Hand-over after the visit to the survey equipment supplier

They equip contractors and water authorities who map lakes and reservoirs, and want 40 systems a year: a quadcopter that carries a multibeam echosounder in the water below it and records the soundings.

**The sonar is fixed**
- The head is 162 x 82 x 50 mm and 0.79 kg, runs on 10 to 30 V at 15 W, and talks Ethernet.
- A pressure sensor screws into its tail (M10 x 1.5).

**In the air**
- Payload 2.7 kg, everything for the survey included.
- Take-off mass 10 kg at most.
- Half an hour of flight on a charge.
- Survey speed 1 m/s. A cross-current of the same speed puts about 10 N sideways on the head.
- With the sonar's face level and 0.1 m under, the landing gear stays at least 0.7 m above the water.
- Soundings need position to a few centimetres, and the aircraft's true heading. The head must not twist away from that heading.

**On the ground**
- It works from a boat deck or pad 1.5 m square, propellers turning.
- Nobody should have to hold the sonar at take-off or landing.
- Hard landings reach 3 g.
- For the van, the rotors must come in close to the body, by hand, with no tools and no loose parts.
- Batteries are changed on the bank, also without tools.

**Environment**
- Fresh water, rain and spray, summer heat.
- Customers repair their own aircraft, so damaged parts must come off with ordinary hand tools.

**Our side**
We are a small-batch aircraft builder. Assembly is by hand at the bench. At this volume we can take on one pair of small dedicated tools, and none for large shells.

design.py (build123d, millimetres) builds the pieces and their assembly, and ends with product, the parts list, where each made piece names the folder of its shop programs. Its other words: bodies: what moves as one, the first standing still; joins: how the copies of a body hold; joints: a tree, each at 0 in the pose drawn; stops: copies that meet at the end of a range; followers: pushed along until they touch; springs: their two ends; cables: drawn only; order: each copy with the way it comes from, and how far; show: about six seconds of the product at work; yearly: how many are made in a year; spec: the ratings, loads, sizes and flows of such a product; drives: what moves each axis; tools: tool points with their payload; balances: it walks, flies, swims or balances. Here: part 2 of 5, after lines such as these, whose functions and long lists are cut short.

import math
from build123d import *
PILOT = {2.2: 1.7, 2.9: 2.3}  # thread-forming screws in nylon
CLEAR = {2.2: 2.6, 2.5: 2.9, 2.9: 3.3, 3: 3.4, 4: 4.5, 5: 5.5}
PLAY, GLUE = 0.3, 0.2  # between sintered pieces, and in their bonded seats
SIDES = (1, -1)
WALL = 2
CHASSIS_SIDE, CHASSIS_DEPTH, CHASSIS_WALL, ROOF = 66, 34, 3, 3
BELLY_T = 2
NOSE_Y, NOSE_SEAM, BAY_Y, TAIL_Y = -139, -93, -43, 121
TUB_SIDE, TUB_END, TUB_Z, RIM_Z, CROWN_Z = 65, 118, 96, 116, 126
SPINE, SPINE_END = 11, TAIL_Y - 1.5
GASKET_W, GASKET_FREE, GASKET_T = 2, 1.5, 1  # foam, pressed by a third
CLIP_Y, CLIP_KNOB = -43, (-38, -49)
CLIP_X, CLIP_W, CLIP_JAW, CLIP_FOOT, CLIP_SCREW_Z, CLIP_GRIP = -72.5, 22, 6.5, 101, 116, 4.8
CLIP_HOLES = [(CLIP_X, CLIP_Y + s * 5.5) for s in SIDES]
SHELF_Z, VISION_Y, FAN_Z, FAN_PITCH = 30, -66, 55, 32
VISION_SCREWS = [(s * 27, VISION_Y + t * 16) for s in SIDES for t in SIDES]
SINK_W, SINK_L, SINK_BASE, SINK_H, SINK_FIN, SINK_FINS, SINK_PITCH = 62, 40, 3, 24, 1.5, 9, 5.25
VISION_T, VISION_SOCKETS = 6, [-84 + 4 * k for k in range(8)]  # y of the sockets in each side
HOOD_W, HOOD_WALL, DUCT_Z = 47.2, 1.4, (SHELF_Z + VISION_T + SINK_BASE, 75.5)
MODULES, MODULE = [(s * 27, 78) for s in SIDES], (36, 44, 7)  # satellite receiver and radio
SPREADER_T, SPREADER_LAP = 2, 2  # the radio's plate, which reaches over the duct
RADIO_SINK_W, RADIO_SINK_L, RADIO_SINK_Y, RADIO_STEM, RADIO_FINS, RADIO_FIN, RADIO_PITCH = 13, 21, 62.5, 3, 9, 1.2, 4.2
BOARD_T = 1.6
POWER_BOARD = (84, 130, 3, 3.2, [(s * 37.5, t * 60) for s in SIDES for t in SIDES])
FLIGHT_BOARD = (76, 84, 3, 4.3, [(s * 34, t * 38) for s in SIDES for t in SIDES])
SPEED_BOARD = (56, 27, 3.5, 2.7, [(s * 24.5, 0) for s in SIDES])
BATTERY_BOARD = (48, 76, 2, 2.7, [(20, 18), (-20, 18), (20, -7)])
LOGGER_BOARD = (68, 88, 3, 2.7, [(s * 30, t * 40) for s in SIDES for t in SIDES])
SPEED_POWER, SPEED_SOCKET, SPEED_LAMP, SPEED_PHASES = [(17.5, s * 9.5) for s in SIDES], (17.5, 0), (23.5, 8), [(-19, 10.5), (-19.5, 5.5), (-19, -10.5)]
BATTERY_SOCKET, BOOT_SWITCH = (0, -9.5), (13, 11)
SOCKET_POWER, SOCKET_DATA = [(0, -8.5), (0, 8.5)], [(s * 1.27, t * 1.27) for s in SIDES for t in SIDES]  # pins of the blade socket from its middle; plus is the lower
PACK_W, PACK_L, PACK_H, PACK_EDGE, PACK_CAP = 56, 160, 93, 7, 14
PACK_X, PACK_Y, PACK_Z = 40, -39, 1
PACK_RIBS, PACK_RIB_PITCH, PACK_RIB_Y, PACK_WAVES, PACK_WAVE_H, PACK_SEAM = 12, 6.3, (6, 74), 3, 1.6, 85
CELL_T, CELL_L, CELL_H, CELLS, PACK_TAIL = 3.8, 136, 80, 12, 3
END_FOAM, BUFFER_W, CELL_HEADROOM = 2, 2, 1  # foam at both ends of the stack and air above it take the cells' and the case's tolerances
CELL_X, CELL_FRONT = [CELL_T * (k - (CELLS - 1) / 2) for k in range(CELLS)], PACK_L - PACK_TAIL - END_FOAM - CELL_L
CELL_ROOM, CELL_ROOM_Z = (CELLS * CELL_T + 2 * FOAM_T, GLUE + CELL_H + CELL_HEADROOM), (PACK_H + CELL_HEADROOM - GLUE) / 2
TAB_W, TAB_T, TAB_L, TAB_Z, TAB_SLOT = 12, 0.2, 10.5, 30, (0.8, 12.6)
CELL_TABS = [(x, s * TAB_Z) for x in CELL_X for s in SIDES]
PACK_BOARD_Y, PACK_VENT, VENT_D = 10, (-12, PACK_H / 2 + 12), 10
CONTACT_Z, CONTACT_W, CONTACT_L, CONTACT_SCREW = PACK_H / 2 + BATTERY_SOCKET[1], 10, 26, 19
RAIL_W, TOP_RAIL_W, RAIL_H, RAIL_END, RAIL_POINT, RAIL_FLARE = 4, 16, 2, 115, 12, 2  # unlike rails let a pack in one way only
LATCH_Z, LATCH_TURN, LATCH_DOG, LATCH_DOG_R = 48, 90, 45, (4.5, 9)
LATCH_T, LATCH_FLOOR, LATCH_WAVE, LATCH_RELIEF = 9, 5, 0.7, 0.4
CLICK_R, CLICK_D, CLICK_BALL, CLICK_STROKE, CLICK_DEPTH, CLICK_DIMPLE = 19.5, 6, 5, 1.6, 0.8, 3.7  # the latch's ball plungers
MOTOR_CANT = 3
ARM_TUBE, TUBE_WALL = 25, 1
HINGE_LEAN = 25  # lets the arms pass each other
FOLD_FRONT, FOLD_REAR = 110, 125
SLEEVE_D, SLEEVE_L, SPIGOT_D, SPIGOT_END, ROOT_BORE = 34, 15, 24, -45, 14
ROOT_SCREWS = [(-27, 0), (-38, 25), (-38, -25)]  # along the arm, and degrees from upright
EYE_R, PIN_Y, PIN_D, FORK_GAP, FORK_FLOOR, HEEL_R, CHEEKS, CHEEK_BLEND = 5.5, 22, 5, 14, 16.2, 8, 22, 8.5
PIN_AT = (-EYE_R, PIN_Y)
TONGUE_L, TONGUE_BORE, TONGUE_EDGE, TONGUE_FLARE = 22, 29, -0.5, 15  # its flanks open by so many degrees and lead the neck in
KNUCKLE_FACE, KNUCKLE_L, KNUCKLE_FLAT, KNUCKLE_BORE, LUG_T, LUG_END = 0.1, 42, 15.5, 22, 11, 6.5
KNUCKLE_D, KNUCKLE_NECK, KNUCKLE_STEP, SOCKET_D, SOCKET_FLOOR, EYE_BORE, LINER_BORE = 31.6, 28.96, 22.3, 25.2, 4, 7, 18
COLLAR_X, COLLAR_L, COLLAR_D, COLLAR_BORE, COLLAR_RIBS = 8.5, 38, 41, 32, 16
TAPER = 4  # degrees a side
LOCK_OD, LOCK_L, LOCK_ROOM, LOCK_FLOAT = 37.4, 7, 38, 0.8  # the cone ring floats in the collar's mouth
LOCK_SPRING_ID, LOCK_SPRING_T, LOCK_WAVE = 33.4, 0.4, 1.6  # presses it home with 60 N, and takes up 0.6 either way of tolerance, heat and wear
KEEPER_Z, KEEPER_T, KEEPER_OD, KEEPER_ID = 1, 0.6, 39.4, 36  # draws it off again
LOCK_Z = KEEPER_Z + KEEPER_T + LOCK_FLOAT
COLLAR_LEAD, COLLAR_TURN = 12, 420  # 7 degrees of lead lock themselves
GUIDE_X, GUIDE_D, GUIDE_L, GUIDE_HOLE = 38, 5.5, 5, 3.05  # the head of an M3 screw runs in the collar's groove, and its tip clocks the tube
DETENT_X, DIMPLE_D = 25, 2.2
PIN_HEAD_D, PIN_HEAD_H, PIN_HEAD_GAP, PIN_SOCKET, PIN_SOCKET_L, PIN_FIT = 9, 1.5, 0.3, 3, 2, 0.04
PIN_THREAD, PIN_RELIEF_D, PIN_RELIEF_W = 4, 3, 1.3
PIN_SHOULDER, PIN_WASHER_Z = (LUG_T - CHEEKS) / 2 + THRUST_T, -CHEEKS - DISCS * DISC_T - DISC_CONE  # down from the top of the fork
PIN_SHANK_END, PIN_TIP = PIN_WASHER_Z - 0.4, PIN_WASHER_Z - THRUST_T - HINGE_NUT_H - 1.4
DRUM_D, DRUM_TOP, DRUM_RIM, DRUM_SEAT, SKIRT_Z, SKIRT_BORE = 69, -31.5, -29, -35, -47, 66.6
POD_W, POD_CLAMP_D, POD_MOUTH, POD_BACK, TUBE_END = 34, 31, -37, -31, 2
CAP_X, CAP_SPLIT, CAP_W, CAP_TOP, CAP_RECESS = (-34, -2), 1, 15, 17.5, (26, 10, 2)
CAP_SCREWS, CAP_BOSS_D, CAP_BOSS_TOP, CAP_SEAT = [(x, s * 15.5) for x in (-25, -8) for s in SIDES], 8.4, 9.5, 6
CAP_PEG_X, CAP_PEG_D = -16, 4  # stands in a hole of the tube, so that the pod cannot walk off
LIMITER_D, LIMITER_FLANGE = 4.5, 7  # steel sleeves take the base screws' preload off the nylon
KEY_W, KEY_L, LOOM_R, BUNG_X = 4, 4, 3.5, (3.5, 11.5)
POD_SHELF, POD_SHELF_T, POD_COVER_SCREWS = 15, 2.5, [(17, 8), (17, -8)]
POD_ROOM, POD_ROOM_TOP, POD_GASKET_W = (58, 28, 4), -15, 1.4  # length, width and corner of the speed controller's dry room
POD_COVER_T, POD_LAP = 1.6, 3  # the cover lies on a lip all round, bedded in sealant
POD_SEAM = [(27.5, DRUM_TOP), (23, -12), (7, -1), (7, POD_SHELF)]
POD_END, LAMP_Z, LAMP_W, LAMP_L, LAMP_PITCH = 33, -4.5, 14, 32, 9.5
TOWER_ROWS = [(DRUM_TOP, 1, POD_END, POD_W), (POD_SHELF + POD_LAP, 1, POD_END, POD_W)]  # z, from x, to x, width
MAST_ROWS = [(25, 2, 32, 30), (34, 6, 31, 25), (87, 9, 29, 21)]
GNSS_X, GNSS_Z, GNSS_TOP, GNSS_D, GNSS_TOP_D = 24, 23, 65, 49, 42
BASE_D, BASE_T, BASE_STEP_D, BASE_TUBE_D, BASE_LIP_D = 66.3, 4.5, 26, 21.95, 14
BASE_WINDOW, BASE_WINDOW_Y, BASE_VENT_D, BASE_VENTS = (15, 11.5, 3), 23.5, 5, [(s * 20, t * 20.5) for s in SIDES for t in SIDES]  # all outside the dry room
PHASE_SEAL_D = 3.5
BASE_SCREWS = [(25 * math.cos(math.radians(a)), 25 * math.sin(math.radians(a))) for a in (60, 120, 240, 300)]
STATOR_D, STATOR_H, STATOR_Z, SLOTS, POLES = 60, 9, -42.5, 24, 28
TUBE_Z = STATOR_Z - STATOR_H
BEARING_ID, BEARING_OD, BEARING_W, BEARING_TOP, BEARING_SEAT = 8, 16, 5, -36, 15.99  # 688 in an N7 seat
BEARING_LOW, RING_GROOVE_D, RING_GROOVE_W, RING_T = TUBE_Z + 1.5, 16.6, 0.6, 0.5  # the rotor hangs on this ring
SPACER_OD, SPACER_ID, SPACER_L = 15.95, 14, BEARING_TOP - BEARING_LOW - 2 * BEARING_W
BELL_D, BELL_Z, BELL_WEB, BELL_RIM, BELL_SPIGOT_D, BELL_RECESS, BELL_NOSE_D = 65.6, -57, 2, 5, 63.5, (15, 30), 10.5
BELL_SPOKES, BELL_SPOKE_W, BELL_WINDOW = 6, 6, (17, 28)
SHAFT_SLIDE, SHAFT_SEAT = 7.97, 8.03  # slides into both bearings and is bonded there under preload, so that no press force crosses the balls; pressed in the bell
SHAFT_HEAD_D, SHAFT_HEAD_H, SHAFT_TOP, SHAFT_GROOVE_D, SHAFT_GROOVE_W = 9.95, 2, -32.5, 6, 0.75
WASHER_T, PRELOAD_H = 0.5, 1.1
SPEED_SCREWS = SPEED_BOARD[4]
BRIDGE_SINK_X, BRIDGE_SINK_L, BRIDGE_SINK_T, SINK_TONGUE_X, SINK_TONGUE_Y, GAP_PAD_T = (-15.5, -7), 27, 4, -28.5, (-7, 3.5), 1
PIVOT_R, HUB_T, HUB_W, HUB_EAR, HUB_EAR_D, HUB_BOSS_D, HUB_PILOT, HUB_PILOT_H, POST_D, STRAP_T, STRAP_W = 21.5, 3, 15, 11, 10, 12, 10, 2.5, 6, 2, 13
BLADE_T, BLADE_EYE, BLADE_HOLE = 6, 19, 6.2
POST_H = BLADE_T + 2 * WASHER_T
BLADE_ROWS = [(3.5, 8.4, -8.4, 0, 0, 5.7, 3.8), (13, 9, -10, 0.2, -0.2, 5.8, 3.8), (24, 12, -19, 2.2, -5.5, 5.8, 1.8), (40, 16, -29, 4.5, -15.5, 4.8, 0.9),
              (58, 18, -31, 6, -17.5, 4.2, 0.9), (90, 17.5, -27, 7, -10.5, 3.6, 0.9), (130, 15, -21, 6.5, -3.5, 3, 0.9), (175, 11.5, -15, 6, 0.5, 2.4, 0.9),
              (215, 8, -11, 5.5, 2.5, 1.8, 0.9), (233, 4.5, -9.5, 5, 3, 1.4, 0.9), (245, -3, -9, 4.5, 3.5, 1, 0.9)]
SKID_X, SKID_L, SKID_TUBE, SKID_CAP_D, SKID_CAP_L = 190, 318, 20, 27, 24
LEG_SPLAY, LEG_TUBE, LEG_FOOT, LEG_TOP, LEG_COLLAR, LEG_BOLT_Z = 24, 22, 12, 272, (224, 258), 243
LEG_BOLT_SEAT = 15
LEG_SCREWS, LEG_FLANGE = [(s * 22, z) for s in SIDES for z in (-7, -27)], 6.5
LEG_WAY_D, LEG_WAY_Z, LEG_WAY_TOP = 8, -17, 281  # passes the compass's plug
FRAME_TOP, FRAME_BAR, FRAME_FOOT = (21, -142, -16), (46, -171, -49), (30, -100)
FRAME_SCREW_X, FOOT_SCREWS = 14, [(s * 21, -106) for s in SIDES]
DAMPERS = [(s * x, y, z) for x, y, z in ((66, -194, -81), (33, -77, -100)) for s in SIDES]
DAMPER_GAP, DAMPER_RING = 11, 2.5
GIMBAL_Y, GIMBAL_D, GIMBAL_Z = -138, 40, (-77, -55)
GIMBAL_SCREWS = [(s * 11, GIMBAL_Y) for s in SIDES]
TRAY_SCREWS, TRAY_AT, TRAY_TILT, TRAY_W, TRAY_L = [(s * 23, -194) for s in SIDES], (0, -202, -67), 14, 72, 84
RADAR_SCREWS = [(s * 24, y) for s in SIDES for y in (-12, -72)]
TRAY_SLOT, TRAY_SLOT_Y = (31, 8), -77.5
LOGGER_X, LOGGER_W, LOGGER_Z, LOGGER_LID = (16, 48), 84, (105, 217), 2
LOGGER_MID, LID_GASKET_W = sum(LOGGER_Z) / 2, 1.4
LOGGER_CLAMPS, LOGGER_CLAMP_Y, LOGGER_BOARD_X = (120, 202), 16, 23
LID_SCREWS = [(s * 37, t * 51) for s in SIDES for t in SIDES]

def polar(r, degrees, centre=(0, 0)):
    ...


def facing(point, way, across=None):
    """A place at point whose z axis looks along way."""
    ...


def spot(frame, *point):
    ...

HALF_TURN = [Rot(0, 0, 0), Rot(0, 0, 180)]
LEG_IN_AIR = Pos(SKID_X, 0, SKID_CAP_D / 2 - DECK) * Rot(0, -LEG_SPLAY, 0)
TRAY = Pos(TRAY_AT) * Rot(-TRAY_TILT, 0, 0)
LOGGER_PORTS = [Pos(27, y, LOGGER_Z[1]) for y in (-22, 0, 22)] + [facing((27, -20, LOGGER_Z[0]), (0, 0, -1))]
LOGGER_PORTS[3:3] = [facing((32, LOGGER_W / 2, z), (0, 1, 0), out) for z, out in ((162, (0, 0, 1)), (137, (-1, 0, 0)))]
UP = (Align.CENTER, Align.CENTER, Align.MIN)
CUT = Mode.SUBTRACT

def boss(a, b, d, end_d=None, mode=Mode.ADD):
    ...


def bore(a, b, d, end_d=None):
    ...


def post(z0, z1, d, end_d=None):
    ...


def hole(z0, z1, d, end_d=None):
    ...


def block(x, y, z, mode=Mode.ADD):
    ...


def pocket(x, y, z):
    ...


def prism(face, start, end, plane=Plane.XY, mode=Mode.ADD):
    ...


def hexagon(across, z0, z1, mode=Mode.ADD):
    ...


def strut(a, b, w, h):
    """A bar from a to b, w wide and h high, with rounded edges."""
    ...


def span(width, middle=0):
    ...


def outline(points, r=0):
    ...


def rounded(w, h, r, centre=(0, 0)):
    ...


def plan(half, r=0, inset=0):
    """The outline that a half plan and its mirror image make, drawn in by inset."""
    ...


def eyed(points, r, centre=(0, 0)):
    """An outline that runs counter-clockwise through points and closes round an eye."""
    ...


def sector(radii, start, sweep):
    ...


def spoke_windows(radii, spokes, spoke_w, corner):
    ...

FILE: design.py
def make_cable_clip():
    """A strap over the top cover's edge that holds the two payload cables."""
    x = CLIP_KNOB[0]
    with BuildPart() as clip:
        prism(outline([(x + 8, CROWN_Z), (x + 8, CROWN_Z + 3.5), (x - 8, CROWN_Z + 3.5), (CLIP_X, CROWN_Z), (CLIP_X, CLIP_FOOT), (CLIP_X + CLIP_JAW, CLIP_FOOT),
                       (CLIP_X + CLIP_JAW, 121), (x - 6, CROWN_Z)]), *span(CLIP_W, -CLIP_Y), Plane.XZ)
        with Locations((*CLIP_KNOB, 0)):
            hole(CROWN_Z - 1, CROWN_Z + 4, CLEAR[3])
        with Locations(*CLIP_HOLES):
            hole(CLIP_FOOT, CROWN_Z + 4, CLIP_GRIP)
        bore((CLIP_X, CLIP_Y, CLIP_SCREW_Z), (CLIP_X + CLIP_JAW, CLIP_Y, CLIP_SCREW_Z), PILOT[2.2])
    return clip.part


def make_cable_jaw():
    """Squeezes the two cables into the clip."""
    with BuildPart() as jaw:
        block((CLIP_X - CLIP_JAW, CLIP_X), span(CLIP_W, CLIP_Y), (CLIP_FOOT, CROWN_Z))
        chamfer(jaw.faces().sort_by(Axis.X)[0].edges(), 1)
        with Locations(*CLIP_HOLES):
            hole(CLIP_FOOT, CROWN_Z, CLIP_GRIP)
        with Locations(facing((CLIP_X, CLIP_Y, CLIP_SCREW_Z), (-1, 0, 0))):
            hole(0, CLIP_JAW, CLEAR[2.2])
            hole(CLIP_JAW - 2, CLIP_JAW, 4.8)
    return jaw.part


def make_heat_sink():
    with BuildPart() as sink:
        with BuildSketch(Plane.XZ):
            Rectangle(SINK_W, SINK_BASE, align=(Align.CENTER, Align.MIN))
            with GridLocations(SINK_PITCH, 0, SINK_FINS, 1):
                Rectangle(SINK_FIN, SINK_H, align=(Align.CENTER, Align.MIN))
        extrude(amount=SINK_L / 2, both=True)
        with Locations(*[(x, y - VISION_Y) for x, y in VISION_SCREWS]):
            hole(0, SINK_BASE, CLEAR[2.9])
    return sink.part


def make_radio_spreader():
    """Leads the radio's heat to the fins."""
    (x0, x1), (y0, y1) = (span(size, middle) for size, middle in zip(MODULE, MODULES[1]))
    reach, (front, back) = RADIO_SINK_W / 2 + SPREADER_LAP + PLAY, span(RADIO_SINK_L + 2 * (SPREADER_LAP + PLAY), RADIO_SINK_Y)
    with BuildPart() as spreader:
        extrude(outline([(x0, y0), (x0 + 16, y0), (x0 + 22, front), (reach, front), (reach, back), (x1, back), (x1, y1), (x0, y1)], 1), amount=SPREADER_T)
    return spreader.part


def radio_sink_section():
    """Fins on both sides of a stem; the base lies on z = 0."""
    fins = [SINK_BASE + RADIO_PITCH * (k + 1) for k in range(RADIO_FINS)]
    wide, stem = RADIO_SINK_W / 2, RADIO_STEM / 2
    half = [(wide, 0), (wide, SINK_BASE), *[corner for z in fins for corner in ((stem, z - RADIO_PITCH), (stem, z - RADIO_FIN), (wide, z - RADIO_FIN), (wide, z))]]
    return half + [(-x, z) for x, z in half[::-1]]


def make_radio_sink():
    """It hangs in the fan's air, and keeps the radio about 20 K over it.."""
    with BuildPart() as sink:
        with BuildSketch(Plane.XZ):
            Polygon(*radio_sink_section(), align=None)
        extrude(amount=RADIO_SINK_L / 2, both=True)
    return sink.part


def make_air_hood():
    """Leads the fan's air through the fins and on into the spine."""
    (low, high), front, back = DUCT_Z, NOSE_SEAM + WALL + GLUE, BAY_Y - WALL - GLUE
    throat = SHELF_Z + VISION_T + SINK_H + 1
    tunnel = [(front, high), (front + 7, high), (VISION_Y - 6, throat), (VISION_Y - 2, throat), (back - 11, high), (back, high)]
    with BuildPart() as hood:
        prism(outline([(back, low), (front, low), *[(y, z + 1.5 * HOOD_WALL) for y, z in tunnel]]), *span(HOOD_W), Plane.YZ)
        block(span(SINK_W), span(SINK_L, VISION_Y), (low, low + WALL))
        prism(outline([(back, low), (front, low), *tunnel]), *span(HOOD_W - 2 * HOOD_WALL), Plane.YZ, CUT)
        with Locations(*VISION_SCREWS):
            hole(low, low + WALL, CLEAR[2.9])
    return hood.part


def board(w, l, r, d, holes, wires=(), slots=()):
    """wires: the diameter and the centres of each set of soldered leads; slots: the centres of the cells' tabs."""
    with BuildPart() as laminate:
        with BuildSketch():
            RectangleRounded(w, l, r)
            for size, centres in ((d, holes), *wires):
                with Locations(*centres):
                    Circle(size / 2, mode=CUT)
            for centre in slots:
                with Locations(centre):
                    SlotOverall(*TAB_SLOT[::-1], rotation=90, mode=CUT)
        extrude(amount=BOARD_T)
    return laminate.part


def make_power_board():
    return board(*POWER_BOARD)


def make_flight_board():
    return board(*FLIGHT_BOARD)


def make_speed_board():
    return board(*SPEED_BOARD, [(1.75, SPEED_POWER + SPEED_PHASES)])


def make_battery_board():
    return board(*BATTERY_BOARD, [(d, [(x, y + BATTERY_SOCKET[1]) for x, y in pins]) for d, pins in ((3, SOCKET_POWER), (1, SOCKET_DATA))], CELL_TABS)


def make_logger_board():
    return board(*LOGGER_BOARD)


# Batteries
def wavy_groove():
    steps = 4 * PACK_WAVES
    wave = [(PACK_RIB_Y[0] + (PACK_RIB_Y[1] - PACK_RIB_Y[0]) * k / steps, PACK_WAVE_H / 2 * math.cos(math.pi * k / 2)) for k in range(steps + 1)]
    with BuildSketch() as sketch:
        with BuildLine():
            low, high = [Spline([(y, z + s * PACK_RIB_PITCH / 4) for y, z in wave]) for s in (-1, 1)]
            for end in (0, 1):
                Line(low @ end, high @ end)
        make_face()
    return sketch.face()


def pack_section(start, end):
    with BuildPart() as section:
        with Locations((0, start, 0)):
            Box(PACK_W, end - start, PACK_H, align=(Align.CENTER, Align.MIN, Align.MIN))
        chamfer(section.edges().filter_by(Axis.Y), PACK_EDGE)
        if start:
            chamfer(section.faces().sort_by(Axis.Y)[-1].edges(), 2)
        else:
            chamfer(section.faces().sort_by(Axis.Y)[0].edges(), 2)
        for width, z in ((RAIL_W, (0, RAIL_H)), (TOP_RAIL_W, (PACK_H - RAIL_H - 2 * PLAY, PACK_H))):  # flared at the front, closed at the tail
            side = width / 2 + PLAY
            prism(plan([(side + RAIL_FLARE, 0), (side, RAIL_POINT), (side, RAIL_END - PACK_Y + 2)]), *z, mode=CUT)
        with Locations(*[(PACK_W / 2, 0, PACK_H / 2 + (k - (PACK_RIBS - 1) / 2) * PACK_RIB_PITCH) for k in range(PACK_RIBS)]):
            prism(wavy_groove(), -0.7, 1, Plane.YZ, CUT)
    return section.part


def make_battery_case():
    with BuildPart() as case:
        add(pack_section(PACK_CAP, PACK_L))
        prism(rounded(*CELL_ROOM, 2.5, (0, CELL_ROOM_Z)), PACK_TAIL - PACK_L, -PACK_CAP, Plane.XZ, CUT)
        with Locations(*[(s * 14.5, 0, (PACK_H + t * (CELL_H + 4)) / 2) for s in SIDES for t in SIDES]):
            pocket(span(9), (PACK_CAP, PACK_L - PACK_TAIL), span(4))  # lightens the top and bottom walls
        for s in SIDES:
            pocket((s * (PACK_W / 2 - 0.5), s * PACK_W / 2), span(0.8, PACK_SEAM), (0, PACK_H))
            with Locations(facing((s * (PACK_X - CLICK_R), PACK_L, LATCH_Z - PACK_Z), (0, 1, 0))):
                hole(-1.2, 0, CLICK_DIMPLE)  # the latch clicks in here
    return case.part


def make_battery_cap():
    """Its skirt carries the buffers that hold the cells back; the board lies on three pegs."""
    with BuildPart() as cap:
        add(pack_section(0, PACK_CAP))
        prism(rounded(CELL_ROOM[0] - PLAY, CELL_ROOM[1] - PLAY, 2.5, (0, CELL_ROOM_Z)), END_FOAM - CELL_FRONT, -PACK_CAP, Plane.XZ)
        prism(rounded(BATTERY_BOARD[0] + 2 * PLAY, BATTERY_BOARD[1] + 2 * PLAY, 2, (0, PACK_H / 2)), -CELL_FRONT, -WALL, Plane.XZ, CUT)
        for x, z in BATTERY_BOARD[4]:
            boss((x, 1, PACK_H / 2 + z), (x, PACK_BOARD_Y, PACK_H / 2 + z), 5.5)
            boss((x, PACK_BOARD_Y, PACK_H / 2 + z), (x, PACK_BOARD_Y + BOARD_T, PACK_H / 2 + z), BATTERY_BOARD[3] - GLUE)
            boss((x, PACK_BOARD_Y + BOARD_T, PACK_H / 2 + z), (x, PACK_BOARD_Y + 3, PACK_H / 2 + z), BATTERY_BOARD[3] - GLUE, 1.4)
        # Windows of the socket, the boot switch and the vent
        block(span(CONTACT_W + 5), (1, 6), span(CONTACT_L + 5, CONTACT_Z))
        pocket(span(CONTACT_W + PLAY), (0, 6), span(CONTACT_L + PLAY, CONTACT_Z))
        with Locations(facing((BOOT_SWITCH[0], 0, PACK_H / 2 + BOOT_SWITCH[1]), (0, 1, 0))):
            hole(0, WALL, 3.8)
            hole(0, 1.2, 9, 3.8)
        with Locations(facing((PACK_VENT[0], 0, PACK_VENT[1]), (0, 1, 0))):
            hole(0, WALL, VENT_D / 2)
    return cap.part


def make_battery_latch():
    """A ball in each end clicks into a pack's tail and presses the pack home."""
    with BuildPart() as latch:
        with BuildSketch():
            SlotOverall(48, 14)
            Circle(10)
        extrude(amount=LATCH_T)
        fillet(latch.edges().group_by(Axis.Z)[-1], 1.5)
        hole(0, LATCH_FLOOR, 6.6)
        hole(LATCH_FLOOR, LATCH_T, 13)
        with Locations(*HALF_TURN):
            prism(sector(LATCH_DOG_R, -LATCH_DOG / 2, LATCH_DOG), -2.5, 0)
            pocket((SPINE, 24), span(14), (0, LATCH_RELIEF))
            bore((CLICK_R, 0, 0), (CLICK_R, 0, LATCH_RELIEF + 7), CLICK_D + GLUE)
    return latch.part


# Arm fold
def root_lug():
    return eyed([(-SLEEVE_L, SLEEVE_D / 2), (-SLEEVE_L, 0), (0, 0), (0, PIN_Y - 1)], EYE_R, PIN_AT)


def knuckle_lug():
    """The eye, with the heel that meets the floor of the fork when the arm is folded."""
    heel = polar(HEEL_R, 180 + math.degrees(math.asin((PIN_Y - FORK_FLOOR) / HEEL_R)) - FOLD_REAR, PIN_AT)
    return eyed([(KNUCKLE_FACE, PIN_Y - EYE_R), (KNUCKLE_FACE, KNUCKLE_FLAT), (LUG_END, KNUCKLE_FLAT), (LUG_END, PIN_Y - 1), heel], EYE_R, PIN_AT)


def both_hands(x, turn, cant=0):
    """Radial places on a fold fitting, turn degrees from upright and canted with the tube, for an arm of either hand."""
    return [Pos(x, 0, 0) * Rot(turn + hand * (90 - HINGE_LEAN - cant) - 90, 0, 0) for hand in SIDES]


def cone_d(x):
    """The cone that the root's tongue and the knuckle's two lands make together."""
    return SLEEVE_D - 2 * (x - COLLAR_X) * math.tan(math.radians(TAPER))


def taper(end):
    with BuildSketch() as waste:
        Polygon((COLLAR_X, SLEEVE_D / 2), (end, cone_d(end) / 2), (end, SLEEVE_D / 2 + 1), (COLLAR_X, SLEEVE_D / 2 + 1), align=None)
    revolve(waste.face(), Axis.X, mode=CUT)


ROOT_TAPS = [f for x, turn in ROOT_SCREWS for f in both_hands(x, turn)]
GUIDES, DIMPLES = both_hands(GUIDE_X, 180, MOTOR_CANT), both_hands(DETENT_X, 0, MOTOR_CANT)


def make_arm_root():
    with BuildPart() as root:
        with BuildSketch(Plane.YZ) as section:
            Circle(SLEEVE_D / 2)
            Rectangle(PIN_Y + EYE_R + 1, CHEEKS, align=(Align.MIN, Align.CENTER))
            fillet(section.vertices().filter_by_position(Axis.X, 1, SLEEVE_D / 2), CHEEK_BLEND)
        extrude(amount=-SLEEVE_L)
        prism(rounded(SLEEVE_L, SLEEVE_D, 0, (-SLEEVE_L / 2, SLEEVE_D)).cut(root_lug()), *span(SLEEVE_D), mode=CUT)
        pocket((-SLEEVE_L, 0), (FORK_FLOOR, PIN_Y + EYE_R), span(FORK_GAP))
        with BuildSketch(Plane.YZ):
            Circle(SLEEVE_D / 2)
            Circle(TONGUE_BORE / 2, mode=CUT)
            flank = polar(TONGUE_BORE / 2, 90 + TONGUE_FLARE)
            mouth = polar(SLEEVE_D / 2, TONGUE_FLARE, flank)
            Polygon((flank[0], -flank[1]), (mouth[0], -mouth[1]), mouth, flank, align=None, mode=CUT)
            with Locations((TONGUE_EDGE, 0)):
                Rectangle(SLEEVE_D, SLEEVE_D, align=(Align.MIN, Align.CENTER), mode=CUT)
        extrude(amount=TONGUE_L)
        taper(TONGUE_L)
        boss((SPIGOT_END, 0, 0), (-SLEEVE_L, 0, 0), SPIGOT_D)
        chamfer(root.edges().group_by(Axis.X)[0], 0.4)
        bore((SPIGOT_END, 0, 0), (0, 0, 0), ROOT_BORE)
        with Locations(PIN_AT):
            hole(*span(SLEEVE_D), EYE_BORE)
        with Locations(*ROOT_TAPS):
            hole(ROOT_BORE / 2 - 1, SPIGOT_D / 2, 3)
    return root.part


def make_arm_knuckle():
    with BuildPart() as knuckle:
        with BuildSketch(Plane.YZ.offset(KNUCKLE_STEP)):
            Circle(KNUCKLE_D / 2)
        extrude(amount=KNUCKLE_L - KNUCKLE_STEP)
        with BuildSketch(Plane.YZ.offset(KNUCKLE_FACE)):
            Rectangle(SLEEVE_D, KNUCKLE_NECK, align=(Align.MIN, Align.CENTER))
            Circle(SLEEVE_D / 2, mode=Mode.INTERSECT)
            Circle(KNUCKLE_NECK / 2)
        extrude(amount=KNUCKLE_STEP - KNUCKLE_FACE)
        taper(KNUCKLE_STEP)
        pocket((0, KNUCKLE_L), (KNUCKLE_FLAT, SLEEVE_D), span(SLEEVE_D))
        prism(knuckle_lug(), *span(LUG_T))
        bore((0, 0, 0), (SOCKET_FLOOR, 0, 0), KNUCKLE_BORE)
        bore((SOCKET_FLOOR, 0, 0), (KNUCKLE_L, 0, 0), SOCKET_D)
        bore((KNUCKLE_L - 0.4, 0, 0), (KNUCKLE_L, 0, 0), SOCKET_D, SOCKET_D + 0.8)
        with Locations(PIN_AT):
            hole(*span(LUG_T), EYE_BORE)
        with Locations(*GUIDES):
            pocket((KNUCKLE_STEP - GUIDE_X, KNUCKLE_L - GUIDE_X), span(2 * GUIDE_D), (KNUCKLE_FLAT, KNUCKLE_D / 2))
            hole(ARM_TUBE / 2 - 1, KNUCKLE_FLAT, 3)
        with Locations(*DIMPLES):
            hole(KNUCKLE_D / 2 - 1, KNUCKLE_D / 2, DIMPLE_D)
    return knuckle.part


def make_hinge_pin():
    """z = 0 is the top of the fork. The head stands clear; the shoulder draws the lug down on its friction washer."""
    journal, shank, top, relief = EYE_BORE - PIN_FIT, PIN_D - PIN_FIT, PIN_HEAD_GAP + PIN_HEAD_H, PIN_SHANK_END - PIN_RELIEF_W
    with BuildPart() as pin:
        add(turned([(PIN_RELIEF_D, PIN_TIP), (PIN_THREAD, PIN_TIP + 0.5), (PIN_THREAD, relief), (PIN_RELIEF_D, relief), (PIN_RELIEF_D, PIN_SHANK_END),
                    (shank - 0.3, PIN_SHANK_END), (shank, PIN_SHANK_END + 0.15), (shank, PIN_SHOULDER), (journal - 0.4, PIN_SHOULDER), (journal, PIN_SHOULDER + 0.2),
                    (journal, PIN_HEAD_GAP), (PIN_HEAD_D, PIN_HEAD_GAP), (PIN_HEAD_D, top)]))
        hexagon(PIN_SOCKET, top - PIN_SOCKET_L, top, CUT)
        hole(top - PIN_SOCKET_L - 1, top, PIN_SOCKET)
    return pin.part

def make_lock_collar():
    """Along z, with the latch pad toward +x. It turns to the end of its groove, where it clicks, and so presses the lock ring home through a spring."""
    r, width, sweep_turn = COLLAR_D / 2, GUIDE_D + 2 * PLAY, COLLAR_TURN / 3
    guide, lip, seat, tongue = GUIDE_X - COLLAR_X, KNUCKLE_L - COLLAR_X + 0.5, LOCK_Z + LOCK_L + LOCK_WAVE, TONGUE_L - COLLAR_X + 0.3
    middle = guide + 0.25  # the spring keeps the groove's inboard flank on the screw's head
    thread_at = [Pos(0, 0, middle + COLLAR_LEAD * turn / 360) * Rot(0, 0, 180 + turn) for turn in (k * sweep_turn - COLLAR_TURN for k in range(4))]
    with BuildPart() as collar:
        with BuildSketch(Plane.XZ):
            Polygon((LOCK_ROOM / 2 + 0.4, 0), (r + 1, 0), (r + 1, 2), (r, 3), (r, 33), (r - 1.5, 34.5), (r - 2, COLLAR_L), (ARM_TUBE / 2 + 0.4, COLLAR_L),
                    (ARM_TUBE / 2 + 0.4, lip), (COLLAR_BORE / 2, lip), (COLLAR_BORE / 2, tongue + 0.5), (COLLAR_BORE / 2 + 0.6, tongue), (COLLAR_BORE / 2 + 0.6, seat),
                    (LOCK_ROOM / 2, seat), (LOCK_ROOM / 2, 0.4), align=None)
        revolve(axis=Axis.Z)
        with PolarLocations(r, COLLAR_RIBS, 180 / COLLAR_RIBS):
            prism(rounded(2, 4.5, 0.7), 2.5, 31)
        prism(outline([(r - 1, 1.3), (r + 4, 3), (r + 4, 30), (r - 1, 33.3)]), *span(13), Plane.XZ)
        for z in (7, 11, 22, 26):
            pocket((r + 3, r + 4), span(13), span(1.6, z))
        hole(KEEPER_Z, KEEPER_Z + KEEPER_T + PLAY, KEEPER_OD)
        with BuildPart(mode=Mode.PRIVATE) as groove:
            with BuildLine():
                Helix(COLLAR_LEAD, COLLAR_LEAD * sweep_turn / 360, COLLAR_BORE / 2)
            with BuildSketch(Plane.XZ):
                with Locations((COLLAR_BORE / 2 + 1.1, 0)):
                    Rectangle(4, width)
            sweep(is_frenet=True)
        with Locations(*thread_at[:-1]):
            add(groove.part, mode=CUT)
        with Locations(thread_at[0], thread_at[-1]):
            bore((COLLAR_BORE / 2 - 1, 0, 0), (COLLAR_BORE / 2 + 3, 0, 0), width - 0.08)
        # The guide screw goes in here, one turn from locked; anywhere else the collar's wall keeps it in
        bore((1 - COLLAR_BORE / 2, 0, middle - COLLAR_LEAD - 0.1), (-r - 2, 0, middle - COLLAR_LEAD - 0.1), GUIDE_D + 0.35)
        bore((COLLAR_BORE / 2 - 1, 0, DETENT_X - COLLAR_X), (r + 4, 0, DETENT_X - COLLAR_X), 4 + GLUE)
    return collar.part


def lock_bore():
    """(diameter, z) from the ring's mouth."""
    x = COLLAR_X + LOCK_Z
    return [(cone_d(x) + 0.7, 0), (cone_d(x + 0.4), 0.4), (cone_d(x + LOCK_L), LOCK_L)]


def make_lock_ring():
    """Its cone, greased, draws the root's tongue and the knuckle's lands together and locks itself.."""
    with BuildPart() as ring:
        Cylinder(LOCK_OD / 2, LOCK_L, align=UP)
        add(turned(lock_bore()), mode=CUT)
    return ring.part


# Motor pod
def tower(rows, inset=0):
    return loft([Pos(0, 0, z) * rounded(x1 - x0 - 2 * inset, w - 2 * inset, 6 - inset, ((x0 + x1) / 2, 0)) for z, x0, x1, w in rows], ruled=True, mode=Mode.PRIVATE)


def beyond_seam(gap):
    return outline([(x - gap, z) for x, z in POD_SEAM] + [(-10, POD_SHELF), (-10, 100), (60, 100), (60, DRUM_TOP)])


def pod_room(grow=0):
    length, width, corner = POD_ROOM
    return rounded(length + 2 * grow, width + 2 * grow, corner + grow)


def make_motor_pod():
    r, saddle, shelf, room_w = DRUM_D / 2, -CAP_SPLIT / 2, POD_SHELF - POD_SHELF_T, POD_ROOM[1]
    lapped = outline([(1, DRUM_TOP), (POD_END, DRUM_TOP), (POD_END, DRUM_TOP + POD_LAP), *[(x + POD_LAP, z + POD_LAP) for x, z in POD_SEAM], (1, POD_SHELF + POD_LAP)])
    with BuildPart(mode=Mode.PRIVATE) as lip:
        add(tower(TOWER_ROWS, POD_COVER_T + GLUE))
        prism(lapped, *span(POD_W), Plane.XZ, Mode.INTERSECT)
        add(tower([(POD_SHELF, *TOWER_ROWS[0][1:]), TOWER_ROWS[1]], 3), mode=CUT)
    with BuildPart() as pod:
        prism(rounded(12 - POD_BACK, POD_W, 6, (6 + POD_BACK / 2, 0)), DRUM_TOP, saddle)
        add(tower(TOWER_ROWS))
        prism(beyond_seam(GLUE), *span(POD_W + 2), Plane.XZ, CUT)
        with BuildPart() as drum:
            with BuildSketch(Plane.XZ):
                Polygon((0, DRUM_TOP), (r - 2, DRUM_TOP), (r - 2, DRUM_RIM), (r - 0.6, DRUM_RIM), (r, DRUM_RIM - 0.6), (r, SKIRT_Z), (SKIRT_BORE / 2 + 0.3, SKIRT_Z),
                        (SKIRT_BORE / 2, SKIRT_Z + 0.5), (SKIRT_BORE / 2, DRUM_SEAT), (0, DRUM_SEAT), align=None)
            revolve(axis=Axis.Z)
            pocket((0, r), span(POD_W + PLAY), (DRUM_TOP, DRUM_RIM))
        add(lip.part)
        block((5, BUNG_X[1]), span(room_w), (POD_ROOM_TOP, POD_SHELF))
        block((5, 22), span(room_w - 1), (shelf, POD_SHELF))
        # The tube lies in a saddle between two closed rings
        boss((POD_MOUTH, 0, 0), (6, 0, 0), POD_CLAMP_D - 1)
        boss((POD_MOUTH, 0, 0), (CAP_X[0], 0, 0), POD_W)
        prism(rounded(CAP_W, CAP_TOP, 2, (0, CAP_TOP / 2 + 0.5)), POD_MOUTH, CAP_X[0], Plane.YZ)
        pocket(CAP_X, span(POD_W), (saddle, CAP_TOP))
        with Locations(*CAP_SCREWS):
            post(-12, saddle, CAP_BOSS_D)
            post(-24, -12, 2.5, CAP_BOSS_D)
            hole(-12, saddle, PILOT[2.9])
        with BuildSketch(Plane.XY.offset(DRUM_SEAT)):  # cooling windows
            Circle(r - 3)
            Rectangle(DRUM_D, POD_W + 3, mode=CUT)
            Rectangle(2, DRUM_D, mode=CUT)
            for turn in (60, 120):
                Rectangle(DRUM_D, 2.5, rotation=turn, mode=CUT)
            with Locations(*BASE_SCREWS):
                Circle(LIMITER_FLANGE / 2 + 0.6, mode=CUT)
        extrude(amount=DRUM_TOP - DRUM_SEAT, mode=CUT)
        with Locations(*BASE_SCREWS):
            hole(DRUM_SEAT, DRUM_TOP, LIMITER_D + GLUE)
        # The dry room, with the rebate of its gasket, and the shelf that the cover is screwed to
        prism(pod_room(), DRUM_SEAT, POD_ROOM_TOP, mode=CUT)
        prism(pod_room(POD_GASKET_W), DRUM_SEAT, DRUM_SEAT + GASKET_T, mode=CUT)
        pocket((BUNG_X[1], POD_ROOM[0] / 2), span(room_w), (POD_ROOM_TOP, shelf))
        pocket((BUNG_X[1], POD_END), span(room_w - 6), (DRUM_TOP + POD_LAP, POD_ROOM_TOP))
        with Locations(*POD_COVER_SCREWS):
            hole(shelf, POD_SHELF, CLEAR[2.2])
        pocket((14, 22), span(7), (shelf, POD_SHELF))
        bore((POD_MOUTH, 0, 0), (TUBE_END, 0, 0), ARM_TUBE + 0.1)
        bore((POD_MOUTH, 0, 0), (POD_MOUTH + 0.8, 0, 0), ARM_TUBE + 1.7, ARM_TUBE + 0.1)
        bore((TUBE_END, 0, 0), (BUNG_X[0], 0, 0), ARM_TUBE - 7)
        bore((BUNG_X[0], 0, 0), (BUNG_X[1], 0, 0), ARM_TUBE - 2 * TUBE_WALL)  # the bung shuts the tube's wet end off from the room
        for s in SIDES:  # keys in the tube's notches set the motor's cant
            block((TUBE_END - KEY_L + 0.5, TUBE_END + 1), (s * (ARM_TUBE / 2 - 1.8), s * (ARM_TUBE / 2 + 1)), span(KEY_W - GLUE))
    return pod.part


def make_pod_cap():
    """Four screws draw it down on the tube."""
    (x0, x1), (recess_l, recess_w, recess_h) = (CAP_X[0] + PLAY, CAP_X[1] - PLAY), CAP_RECESS
    with BuildPart() as cap:
        boss((x0, 0, 0), (x1, 0, 0), POD_CLAMP_D)
        prism(rounded(CAP_W, CAP_TOP, 1.5, (0, CAP_TOP / 2)), x0, x1, Plane.YZ)
        with Locations(*CAP_SCREWS):
            post(0, CAP_BOSS_TOP, CAP_BOSS_D)
        pocket(CAP_X, span(2 * POD_W), (-POD_W, CAP_SPLIT / 2))
        bore((x0, 0, 0), (x1, 0, 0), ARM_TUBE + 0.1)
        prism(rounded(recess_l, recess_w, 2, (sum(CAP_X) / 2, 0)), CAP_TOP - recess_h, CAP_TOP, mode=CUT)
        with Locations((CAP_PEG_X, 0)):
            post(ARM_TUBE / 2 - 1.5, ARM_TUBE / 2 + 1, CAP_PEG_D - GLUE)
            post(ARM_TUBE / 2 - 2.2, ARM_TUBE / 2 - 1.5, CAP_PEG_D - 1.4, CAP_PEG_D - GLUE)
        with Locations(*CAP_SCREWS):
            hole(0, CAP_SEAT, CLEAR[2.9])
            hole(CAP_SEAT, CAP_TOP, 5.9)
    return cap.part


def pod_cover(rows):
    """The outer end of a pod, with the lamp's window, running up through rows."""
    top = rows[-1]
    with BuildPart() as cover:
        add(tower(TOWER_ROWS + rows))
        if top[0] > GNSS_Z:
            fillet(cover.edges().group_by(Axis.Z)[-1], 2)
        prism(beyond_seam(0), *span(POD_W + 2), Plane.XZ, Mode.INTERSECT)
        add(tower(TOWER_ROWS + rows[:-1] + [(top[0] - 2, *top[1:])], POD_COVER_T), mode=CUT)
        for x, y in POD_COVER_SCREWS:
            block((x - 3, x + 3), (y * 0.6, y * 1.96), (POD_SHELF, POD_SHELF + 6.5))
            bore((x, y, POD_SHELF), (x, y, POD_SHELF + 6.5), PILOT[2.2])
        prism(rounded(LAMP_W + PLAY, LAMP_L + PLAY, 2, (0, LAMP_Z)), POD_END - 3, POD_END, Plane.YZ, CUT)
    return cover.part


def make_front_cover():
    with BuildPart() as cover:
        add(pod_cover(MAST_ROWS))
        with Locations((19, 0)):
            post(MAST_ROWS[-1][0] - 12, MAST_ROWS[-1][0] - 1, 10.5)
            hole(MAST_ROWS[-1][0] - 12, MAST_ROWS[-1][0] - 2, 7 + PLAY)
    return cover.part


def make_rear_cover():
    with BuildPart() as cover:
        add(pod_cover([(GNSS_Z, *TOWER_ROWS[1][1:])]))
        bore((GNSS_X, 0, GNSS_Z - 3), (GNSS_X, 0, GNSS_Z), 9 + PLAY)
    return cover.part


def make_antenna_tray():
    with BuildPart() as tray:
        add(turned([(9, -2), (9, 0), (GNSS_D - 1.5, 0), (GNSS_D, 1.5), (GNSS_D - 4 - PLAY, 1.5), (GNSS_D - 4 - PLAY, 4)]))
        hole(1.5, 4, 38 + PLAY)
        hole(-2, 4, 6)
    return tray.part


def make_antenna_cap():
    h = GNSS_TOP - GNSS_Z - 1.5
    with BuildPart() as cap:
        Cone(GNSS_D / 2, GNSS_TOP_D / 2, h, align=UP)
        fillet(cap.edges().group_by(Axis.Z)[-1], 2.5)
        hole(0, 3, GNSS_D - 4)
        hole(3, h - 1.8, GNSS_D - 4, GNSS_TOP_D - 3.4)
    return cap.part


# Motor and propeller
BASE_PROFILE = [(BASE_D, DRUM_SEAT), (BASE_D, DRUM_SEAT - BASE_T), (BASE_STEP_D, DRUM_SEAT - BASE_T), (BASE_STEP_D, STATOR_Z),
                (BASE_TUBE_D, STATOR_Z), (BASE_TUBE_D, TUBE_Z + 0.4), (BASE_TUBE_D - 0.8, TUBE_Z)]
BELL_PROFILE = [(BELL_D, BELL_Z), (BELL_D, BELL_Z + BELL_WEB), (BELL_SPIGOT_D, BELL_Z + BELL_WEB), (BELL_SPIGOT_D, BELL_Z + BELL_RIM - 0.4),
                (BELL_SPIGOT_D - 0.8, BELL_Z + BELL_RIM), (BELL_NOSE_D, BELL_Z + BELL_RIM), (BELL_NOSE_D, BEARING_LOW)]
SHAFT_GROOVE_Z = BEARING_TOP + PRELOAD_H
SHAFT_FITS = [(SHAFT_SEAT, BELL_Z), (SHAFT_SEAT, BEARING_LOW - 0.5), (SHAFT_SLIDE, BEARING_LOW - 0.2)]


def turned(profile):
    """A solid about z whose outside runs through (diameter, z)."""
    return Solid.revolve(outline([(0, 0, profile[0][1]), *[(d / 2, 0, z) for d, z in profile], (0, 0, profile[-1][1])]), 360, Axis.Z)


def make_motor_base():
    with BuildPart() as base:
        add(turned(BASE_PROFILE))
        hole(TUBE_Z, BEARING_TOP, BEARING_SEAT)
        hole(TUBE_Z, TUBE_Z + 0.3, BEARING_SEAT + 0.6, BEARING_SEAT)
        hole(BEARING_LOW - RING_GROOVE_W, BEARING_LOW, RING_GROOVE_D)
        hole(BEARING_TOP, DRUM_SEAT, BASE_LIP_D)
        for s in SIDES:
            prism(rounded(*BASE_WINDOW, (0, s * BASE_WINDOW_Y)), DRUM_SEAT - BASE_T, DRUM_SEAT, mode=CUT)
        for d, centres in ((BASE_VENT_D, BASE_VENTS), (PHASE_SEAL_D, SPEED_PHASES), (3, BASE_SCREWS), (2.5, SPEED_SCREWS)):
            with Locations(*centres):
                hole(DRUM_SEAT - BASE_T, DRUM_SEAT, d)
    return base.part


def make_bridge_sink():
    """Carries the speed board's heat into the motor base, which stands in the propeller's draught.."""
    (x0, x1), y, (y0, y1) = BRIDGE_SINK_X, BRIDGE_SINK_L / 2, SINK_TONGUE_Y
    with BuildPart() as sink:
        with BuildSketch():
            add(outline([(x1, -y), (x1, y), (x0, y), (x0, y1), (SINK_TONGUE_X, y1), (SINK_TONGUE_X, y0), (x0, y0), (x0, -y)], 1))
            with Locations(SPEED_SCREWS[1]):
                Circle(CLEAR[2.5] / 2, mode=CUT)
        extrude(amount=BRIDGE_SINK_T)
    return sink.part


def make_bearing_spacer():
    with BuildPart() as spacer:
        Cylinder(SPACER_OD / 2, SPACER_L, align=UP)
        Hole(SPACER_ID / 2)
    return spacer.part


def make_motor_bell():
    with BuildPart() as bell:
        add(turned(BELL_PROFILE))
        with BuildSketch(Plane.XY.offset(BELL_Z + BELL_WEB)):
            Circle(BELL_RECESS[1])
            Circle(BELL_RECESS[0], mode=CUT)
        extrude(amount=BELL_RIM, mode=CUT)
        for window in spoke_windows(BELL_WINDOW, BELL_SPOKES, BELL_SPOKE_W, 2.5):
            prism(window, BELL_Z, BELL_Z + BELL_WEB, mode=CUT)
        hole(BELL_Z, BEARING_LOW, BEARING_ID)
        with Locations(*[(0, s * HUB_EAR) for s in SIDES]):
            hole(BELL_Z, TUBE_Z, 3)
    return bell.part


def make_motor_shaft():
    with BuildPart() as shaft:
        add(turned([(SHAFT_HEAD_D, BELL_Z - SHAFT_HEAD_H), (SHAFT_HEAD_D, BELL_Z), *SHAFT_FITS,
                    (SHAFT_SLIDE, SHAFT_GROOVE_Z), (SHAFT_GROOVE_D, SHAFT_GROOVE_Z), (SHAFT_GROOVE_D, SHAFT_GROOVE_Z + SHAFT_GROOVE_W),
                    (SHAFT_SLIDE, SHAFT_GROOVE_Z + SHAFT_GROOVE_W), (SHAFT_SLIDE, SHAFT_TOP - 0.4), (SHAFT_SLIDE - 0.8, SHAFT_TOP)]))
    return shaft.part


def hub_outline():
    with BuildSketch() as sketch:
        SlotCenterToCenter(2 * PIVOT_R, HUB_W)
        SlotCenterToCenter(2 * HUB_EAR, HUB_EAR_D, rotation=90)
        fillet([v for v in sketch.vertices() if abs(v.X) < HUB_EAR_D and abs(v.Y) < HUB_EAR - 1], 3.2)
    return sketch.face()


def make_propeller_hub():
    """z = 0 lies on the bell; the posts point down."""
    with BuildPart() as hub:
        prism(hub_outline(), -HUB_T, 0)
        post(-HUB_T - POST_H, -HUB_T, HUB_BOSS_D)
        hole(-HUB_PILOT_H, 0, HUB_PILOT)
        with Locations(*[(s * PIVOT_R, 0) for s in SIDES]):
            post(-HUB_T - POST_H, -HUB_T, POST_D)
            hole(-HUB_T - POST_H, 0, 3)
        with Locations(*[(0, s * HUB_EAR) for s in SIDES]):
            hole(-HUB_T, 0, CLEAR[3])
            hole(-HUB_T, 1.7 - HUB_T, 6.8, CLEAR[3])
    return hub.part


def make_blade_strap():
    with BuildPart() as strap:
        with BuildSketch():
            SlotCenterToCenter(2 * PIVOT_R, STRAP_W)
            with GridLocations(2 * PIVOT_R, 0, 2, 1):
                Circle(CLEAR[3] / 2, mode=CUT)
        extrude(amount=STRAP_T)
    return strap.part


def blade_lines(row, hand):
    """Points on the back and on the face of a blade's section, from the leading to the trailing edge."""
    x, lead, trail, lead_z, trail_z, thick, land = row
    camber = 0.035 * (lead - trail) * min(1, max(0, x - BLADE_ROWS[1][0]) / (BLADE_ROWS[3][0] - BLADE_ROWS[1][0]))
    stations = [(0, 0), (0.1, 0.62), (0.3, 1), (0.55, 0.85), (0.8, 0.42), (1, 0)]
    return [[(x, hand * (lead + (trail - lead) * t), lead_z + (trail_z - lead_z) * t + 4 * camber * t * (1 - t) + side * (land + (thick - land) * f) / 2)
             for t, f in stations] for side in SIDES]


def blade(hand):
    sections = []
    for row in BLADE_ROWS:
        back, face = blade_lines(row, hand)
        sections.append(Wire([Edge.make_spline(back), Edge.make_line(back[-1], face[-1]), Edge.make_spline(face[::-1]), Edge.make_line(face[0], back[0])]))
    with BuildPart() as part:
        add(Solid.make_loft(sections))
        add(turned([(BLADE_EYE - 0.1, -BLADE_T / 2), (BLADE_EYE, 0), (BLADE_EYE - 0.1, BLADE_T / 2)]))
        hole(*span(BLADE_T), BLADE_HOLE)
    return part.part


def make_blade_ccw():
    return blade(1)


def make_blade_cw():
    with BuildPart() as part:
        add(mirror(blade(1), Plane.XZ, mode=Mode.PRIVATE))
    return part.part


# Legs
def make_leg_socket():
    with BuildPart() as socket:
        with Locations(LEG_IN_AIR):
            post(LEG_COLLAR[1], 305, 32)
            post(LEG_COLLAR[0] + 6, LEG_COLLAR[1], 27)
        pocket((0, 120), span(60), (-6, 40))
        fillet(socket.edges().group_by(Axis.Z)[-1], 4)
        prism(rounded(58, 31, 3, (0, -17)), CHASSIS_SIDE, CHASSIS_SIDE + LEG_FLANGE, Plane.YZ)
        pocket((0, CHASSIS_SIDE), span(60), (-60, 0))
        with Locations(LEG_IN_AIR):
            hole(LEG_COLLAR[0], LEG_TOP, LEG_TUBE + 0.2)
            bore((-20, 0, LEG_BOLT_Z), (20, 0, LEG_BOLT_Z), CLEAR[3])
            hole(LEG_TOP, LEG_WAY_TOP + 3, LEG_WAY_D + 3)
        bore((CHASSIS_SIDE, 0, LEG_WAY_Z), (spot(LEG_IN_AIR, 0, 0, LEG_WAY_TOP).X, 0, LEG_WAY_Z), LEG_WAY_D)
        for y, z in LEG_SCREWS:
            bore((CHASSIS_SIDE, y, z), (CHASSIS_SIDE + LEG_FLANGE, y, z), CLEAR[3])
    return socket.part


def make_leg_collar():
    low, high = LEG_COLLAR
    with BuildPart() as collar:
        add(turned([(29, low), (33, low + 3), (33, low + 9), (32, low + 10), (32, high)]))
        with PolarLocations(16, 10, 18):
            prism(rounded(1.6, 4, 0.6), low + 12, high - 2)
        hole(low, low + 6, LEG_TUBE + 0.4)
        hole(low + 6, high, 27 + PLAY)
        with Locations(facing((0, 0, LEG_BOLT_Z), (1, 0, 0))):
            hole(-20, 20, CLEAR[3])
            hole(LEG_BOLT_SEAT, 20, 7)
            hole(-20, -LEG_BOLT_SEAT, 10)
    return collar.part


def make_leg_tee():
    with BuildPart() as tee:
        boss((0, -20, 0), (0, 20, 0), SKID_TUBE + 4.5)
        loft([Pos(0, 0, z) * Face(Wire([Edge.make_ellipse(long, wide)])).rotate(Axis.Z, 90) for z, long, wide in ((0, 19, 11.5), (10, 16.5, 13), (18, 14, 13.4), (34, 13.6, 13.4))])
        bore((0, -20, 0), (0, 20, 0), SKID_TUBE + 0.2)
        hole(LEG_FOOT, 34, LEG_TUBE + 0.2)
        for s in SIDES:  # keys
            block(span(KEY_W - GLUE), (s * (LEG_TUBE / 2 - 1.8), s * (LEG_TUBE / 2 + 1)), (LEG_FOOT, LEG_FOOT + KEY_L - 0.5))
    return tee.part


# Nose frame and altimeter
def damper_ring(x, y, z, side):
    """The ring above (side 1) or below a damper."""
    boss((x, y, z + side * DAMPER_GAP / 2), (x, y, z + side * (DAMPER_GAP / 2 + DAMPER_RING)), 17)


def damper_room():
    with Locations(*DAMPERS):
        hole(-12, 12, 7)
        hole(*span(DAMPER_GAP), 15)
        for s in SIDES:
            hole(s * (DAMPER_GAP / 2 + DAMPER_RING), s * 16, 10)


def make_nose_frame():
    belly = -CHASSIS_DEPTH - BELLY_T
    with BuildPart() as frame:
        prism(rounded(2 * FRAME_TOP[0] + 8, 9, 3, (0, FRAME_TOP[2])), -NOSE_Y, -NOSE_Y + 5, Plane.XZ)
        strut((-FRAME_BAR[0], *FRAME_BAR[1:]), FRAME_BAR, 6, 4)
        block(span(2 * FRAME_FOOT[0] + 12), (FRAME_FOOT[1] - 12, FRAME_FOOT[1] + 6), (belly - 3, belly))
        for s, front, rear in zip(SIDES, DAMPERS, DAMPERS[2:]):
            top, bar = [(s * x, y, z) for x, y, z in (FRAME_TOP, FRAME_BAR)]
            strut(top, bar, 7.5, 7)
            strut(bar, (front[0] - s * 4, front[1] + 5, front[2] + 8), 7.5, 7)
            add(facing(bar, Vector(top) - Vector(bar)) * Solid.make_sphere(4.6))
            strut(bar, (s * FRAME_FOOT[0], FRAME_FOOT[1] - 9, belly - 2.5), 5.5, 6)
            strut((s * (FRAME_FOOT[0] + 2), FRAME_FOOT[1] - 9, belly - 2), (rear[0], rear[1] - 7, rear[2] + 7), 6, 6)
            strut((s * 16, FRAME_FOOT[1] + 3, belly - 2), (rear[0] - s * 7, rear[1], rear[2] + 7), 4, 4)
            damper_ring(*front, 1)
            damper_ring(*rear, 1)
            bore((s * FRAME_SCREW_X, NOSE_Y, FRAME_TOP[2]), (s * FRAME_SCREW_X, NOSE_Y - 5, FRAME_TOP[2]), CLEAR[2.9])
        with Locations(*FOOT_SCREWS):
            hole(belly - 3, belly, CLEAR[2.9])
        pocket(span(140), (NOSE_Y, 0), (belly, 0))
        damper_room()
    return frame.part


def make_gimbal_plate():
    low, high = GIMBAL_Z
    with BuildPart() as plate:
        with Locations((0, GIMBAL_Y)):
            add(turned([(GIMBAL_D, low), (GIMBAL_D, high - 4), (GIMBAL_D - 4, high - 2), (GIMBAL_D - 10, high - 2), (GIMBAL_D - 12, high)]))
        for x, y, z in DAMPERS:
            toward = (Vector(x, y - GIMBAL_Y, 0)).normalized()
            knee = Vector(x, y, z - 7) - toward * 13
            strut(Vector(0, GIMBAL_Y, high - 11) + toward * 15, knee, 8, 5)
            strut(knee - toward * 2, knee + toward * 6, 8, 4)
            damper_ring(x, y, z, -1)
        damper_room()
        with Locations((0, GIMBAL_Y)):
            hole(low, high - 5, 14)
        with Locations(*GIMBAL_SCREWS):
            hole(low, low + 10, PILOT[2.9])
    return plate.part


def make_altimeter_bracket():
    z, (x, y) = GIMBAL_Z[0], TRAY_SCREWS[0]
    with BuildPart() as bracket:
        prism(eyed([(-x - 6, y + 14), (-x - 6, y - 5), (7 - x, y - 5), (-7, y + 32), (7, y + 32), (x - 7, y - 5), (x + 6, y - 5), (x + 6, y + 14)], GIMBAL_D / 2, (0, GIMBAL_Y)), z - 4, z)
        with Locations(*TRAY_SCREWS):
            post(z, TRAY_AT[2] - 3, 9)
            hole(z - 4, TRAY_AT[2] - 3, PILOT[2.9])
        with Locations(*GIMBAL_SCREWS):
            hole(z - 4, z, CLEAR[2.9])
    return bracket.part


def make_altimeter_tray():
    with BuildPart() as tray:
        with Locations(TRAY):
            prism(rounded(TRAY_W, TRAY_L, 3, (0, -TRAY_L / 2)), -3, 0)
            for s in SIDES:
                block((s * 31, s * 34), (-TRAY_L + 4, -5), (-13, -3))
                prism(rounded(9, 16, 3, (s * 25, -TRAY_L - 2)), -3, 0)
            prism(rounded(44, 44, 3, (0, -40)), -0.6, 0, mode=CUT)
            prism(rounded(*TRAY_SLOT, 2, (0, TRAY_SLOT_Y)), -3, 0, mode=CUT)
            for x, y in RADAR_SCREWS:
                bore((x, y, -3), (x, y, 0), CLEAR[3])
                bore((x, y, -1.86), (x, y, 0), 3, 6.72)
        for x, y in TRAY_SCREWS:
            prism(rounded(13, 18, 4, (x, y - 3)), TRAY_AT[2] - 3, TRAY_AT[2])
            bore((x, y, TRAY_AT[2] - 3), (x, y, TRAY_AT[2]), CLEAR[2.9])
    return tray.part


# Logging computer
def make_logger_case():
    back, front = LOGGER_X
    h = LOGGER_Z[1] - LOGGER_Z[0]
    with BuildPart() as case:
        prism(rounded(LOGGER_W, h, 4, (0, LOGGER_MID)), back, front, Plane.YZ)
        prism(rounded(LOGGER_W - 2 * WALL, h - 2 * WALL, 2, (0, LOGGER_MID)), back + WALL, front, Plane.YZ, CUT)
        prism(rounded(LOGGER_W, h, 4, (0, LOGGER_MID)), front - GASKET_T, front, Plane.YZ, CUT)  # the posts set the squeeze of the gasket
        with Locations(*[facing((0, y, LOGGER_MID + z), (1, 0, 0)) for y, z in LID_SCREWS]):
            post(back + 1, front - GASKET_T, 7)
            post(front - GASKET_T, front, 5)
            hole(front - 7, front, PILOT[2.2])
        with Locations(*[facing((0, y, LOGGER_MID + z), (1, 0, 0)) for y, z in LOGGER_BOARD[4]]):
            post(back + 1, LOGGER_BOARD_X, 5.5)
            hole(back + 1.4, LOGGER_BOARD_X, PILOT[2.2])
        with Locations(*[(0, 0, z) for z in LOGGER_CLAMPS]):
            prism(rounded(back, 2 * LOGGER_CLAMP_Y + 9, 0, (back / 2 + 0.5, 0)), *span(12))
            hole(*span(12), LEG_TUBE)
            for s in SIDES:
                bore((0, s * LOGGER_CLAMP_Y, 0), (10, s * LOGGER_CLAMP_Y, 0), PILOT[2.9])
        with Locations(*LOGGER_PORTS):
            hole(-WALL, 0, 10.2)  # M8 panel sockets
    return case.part
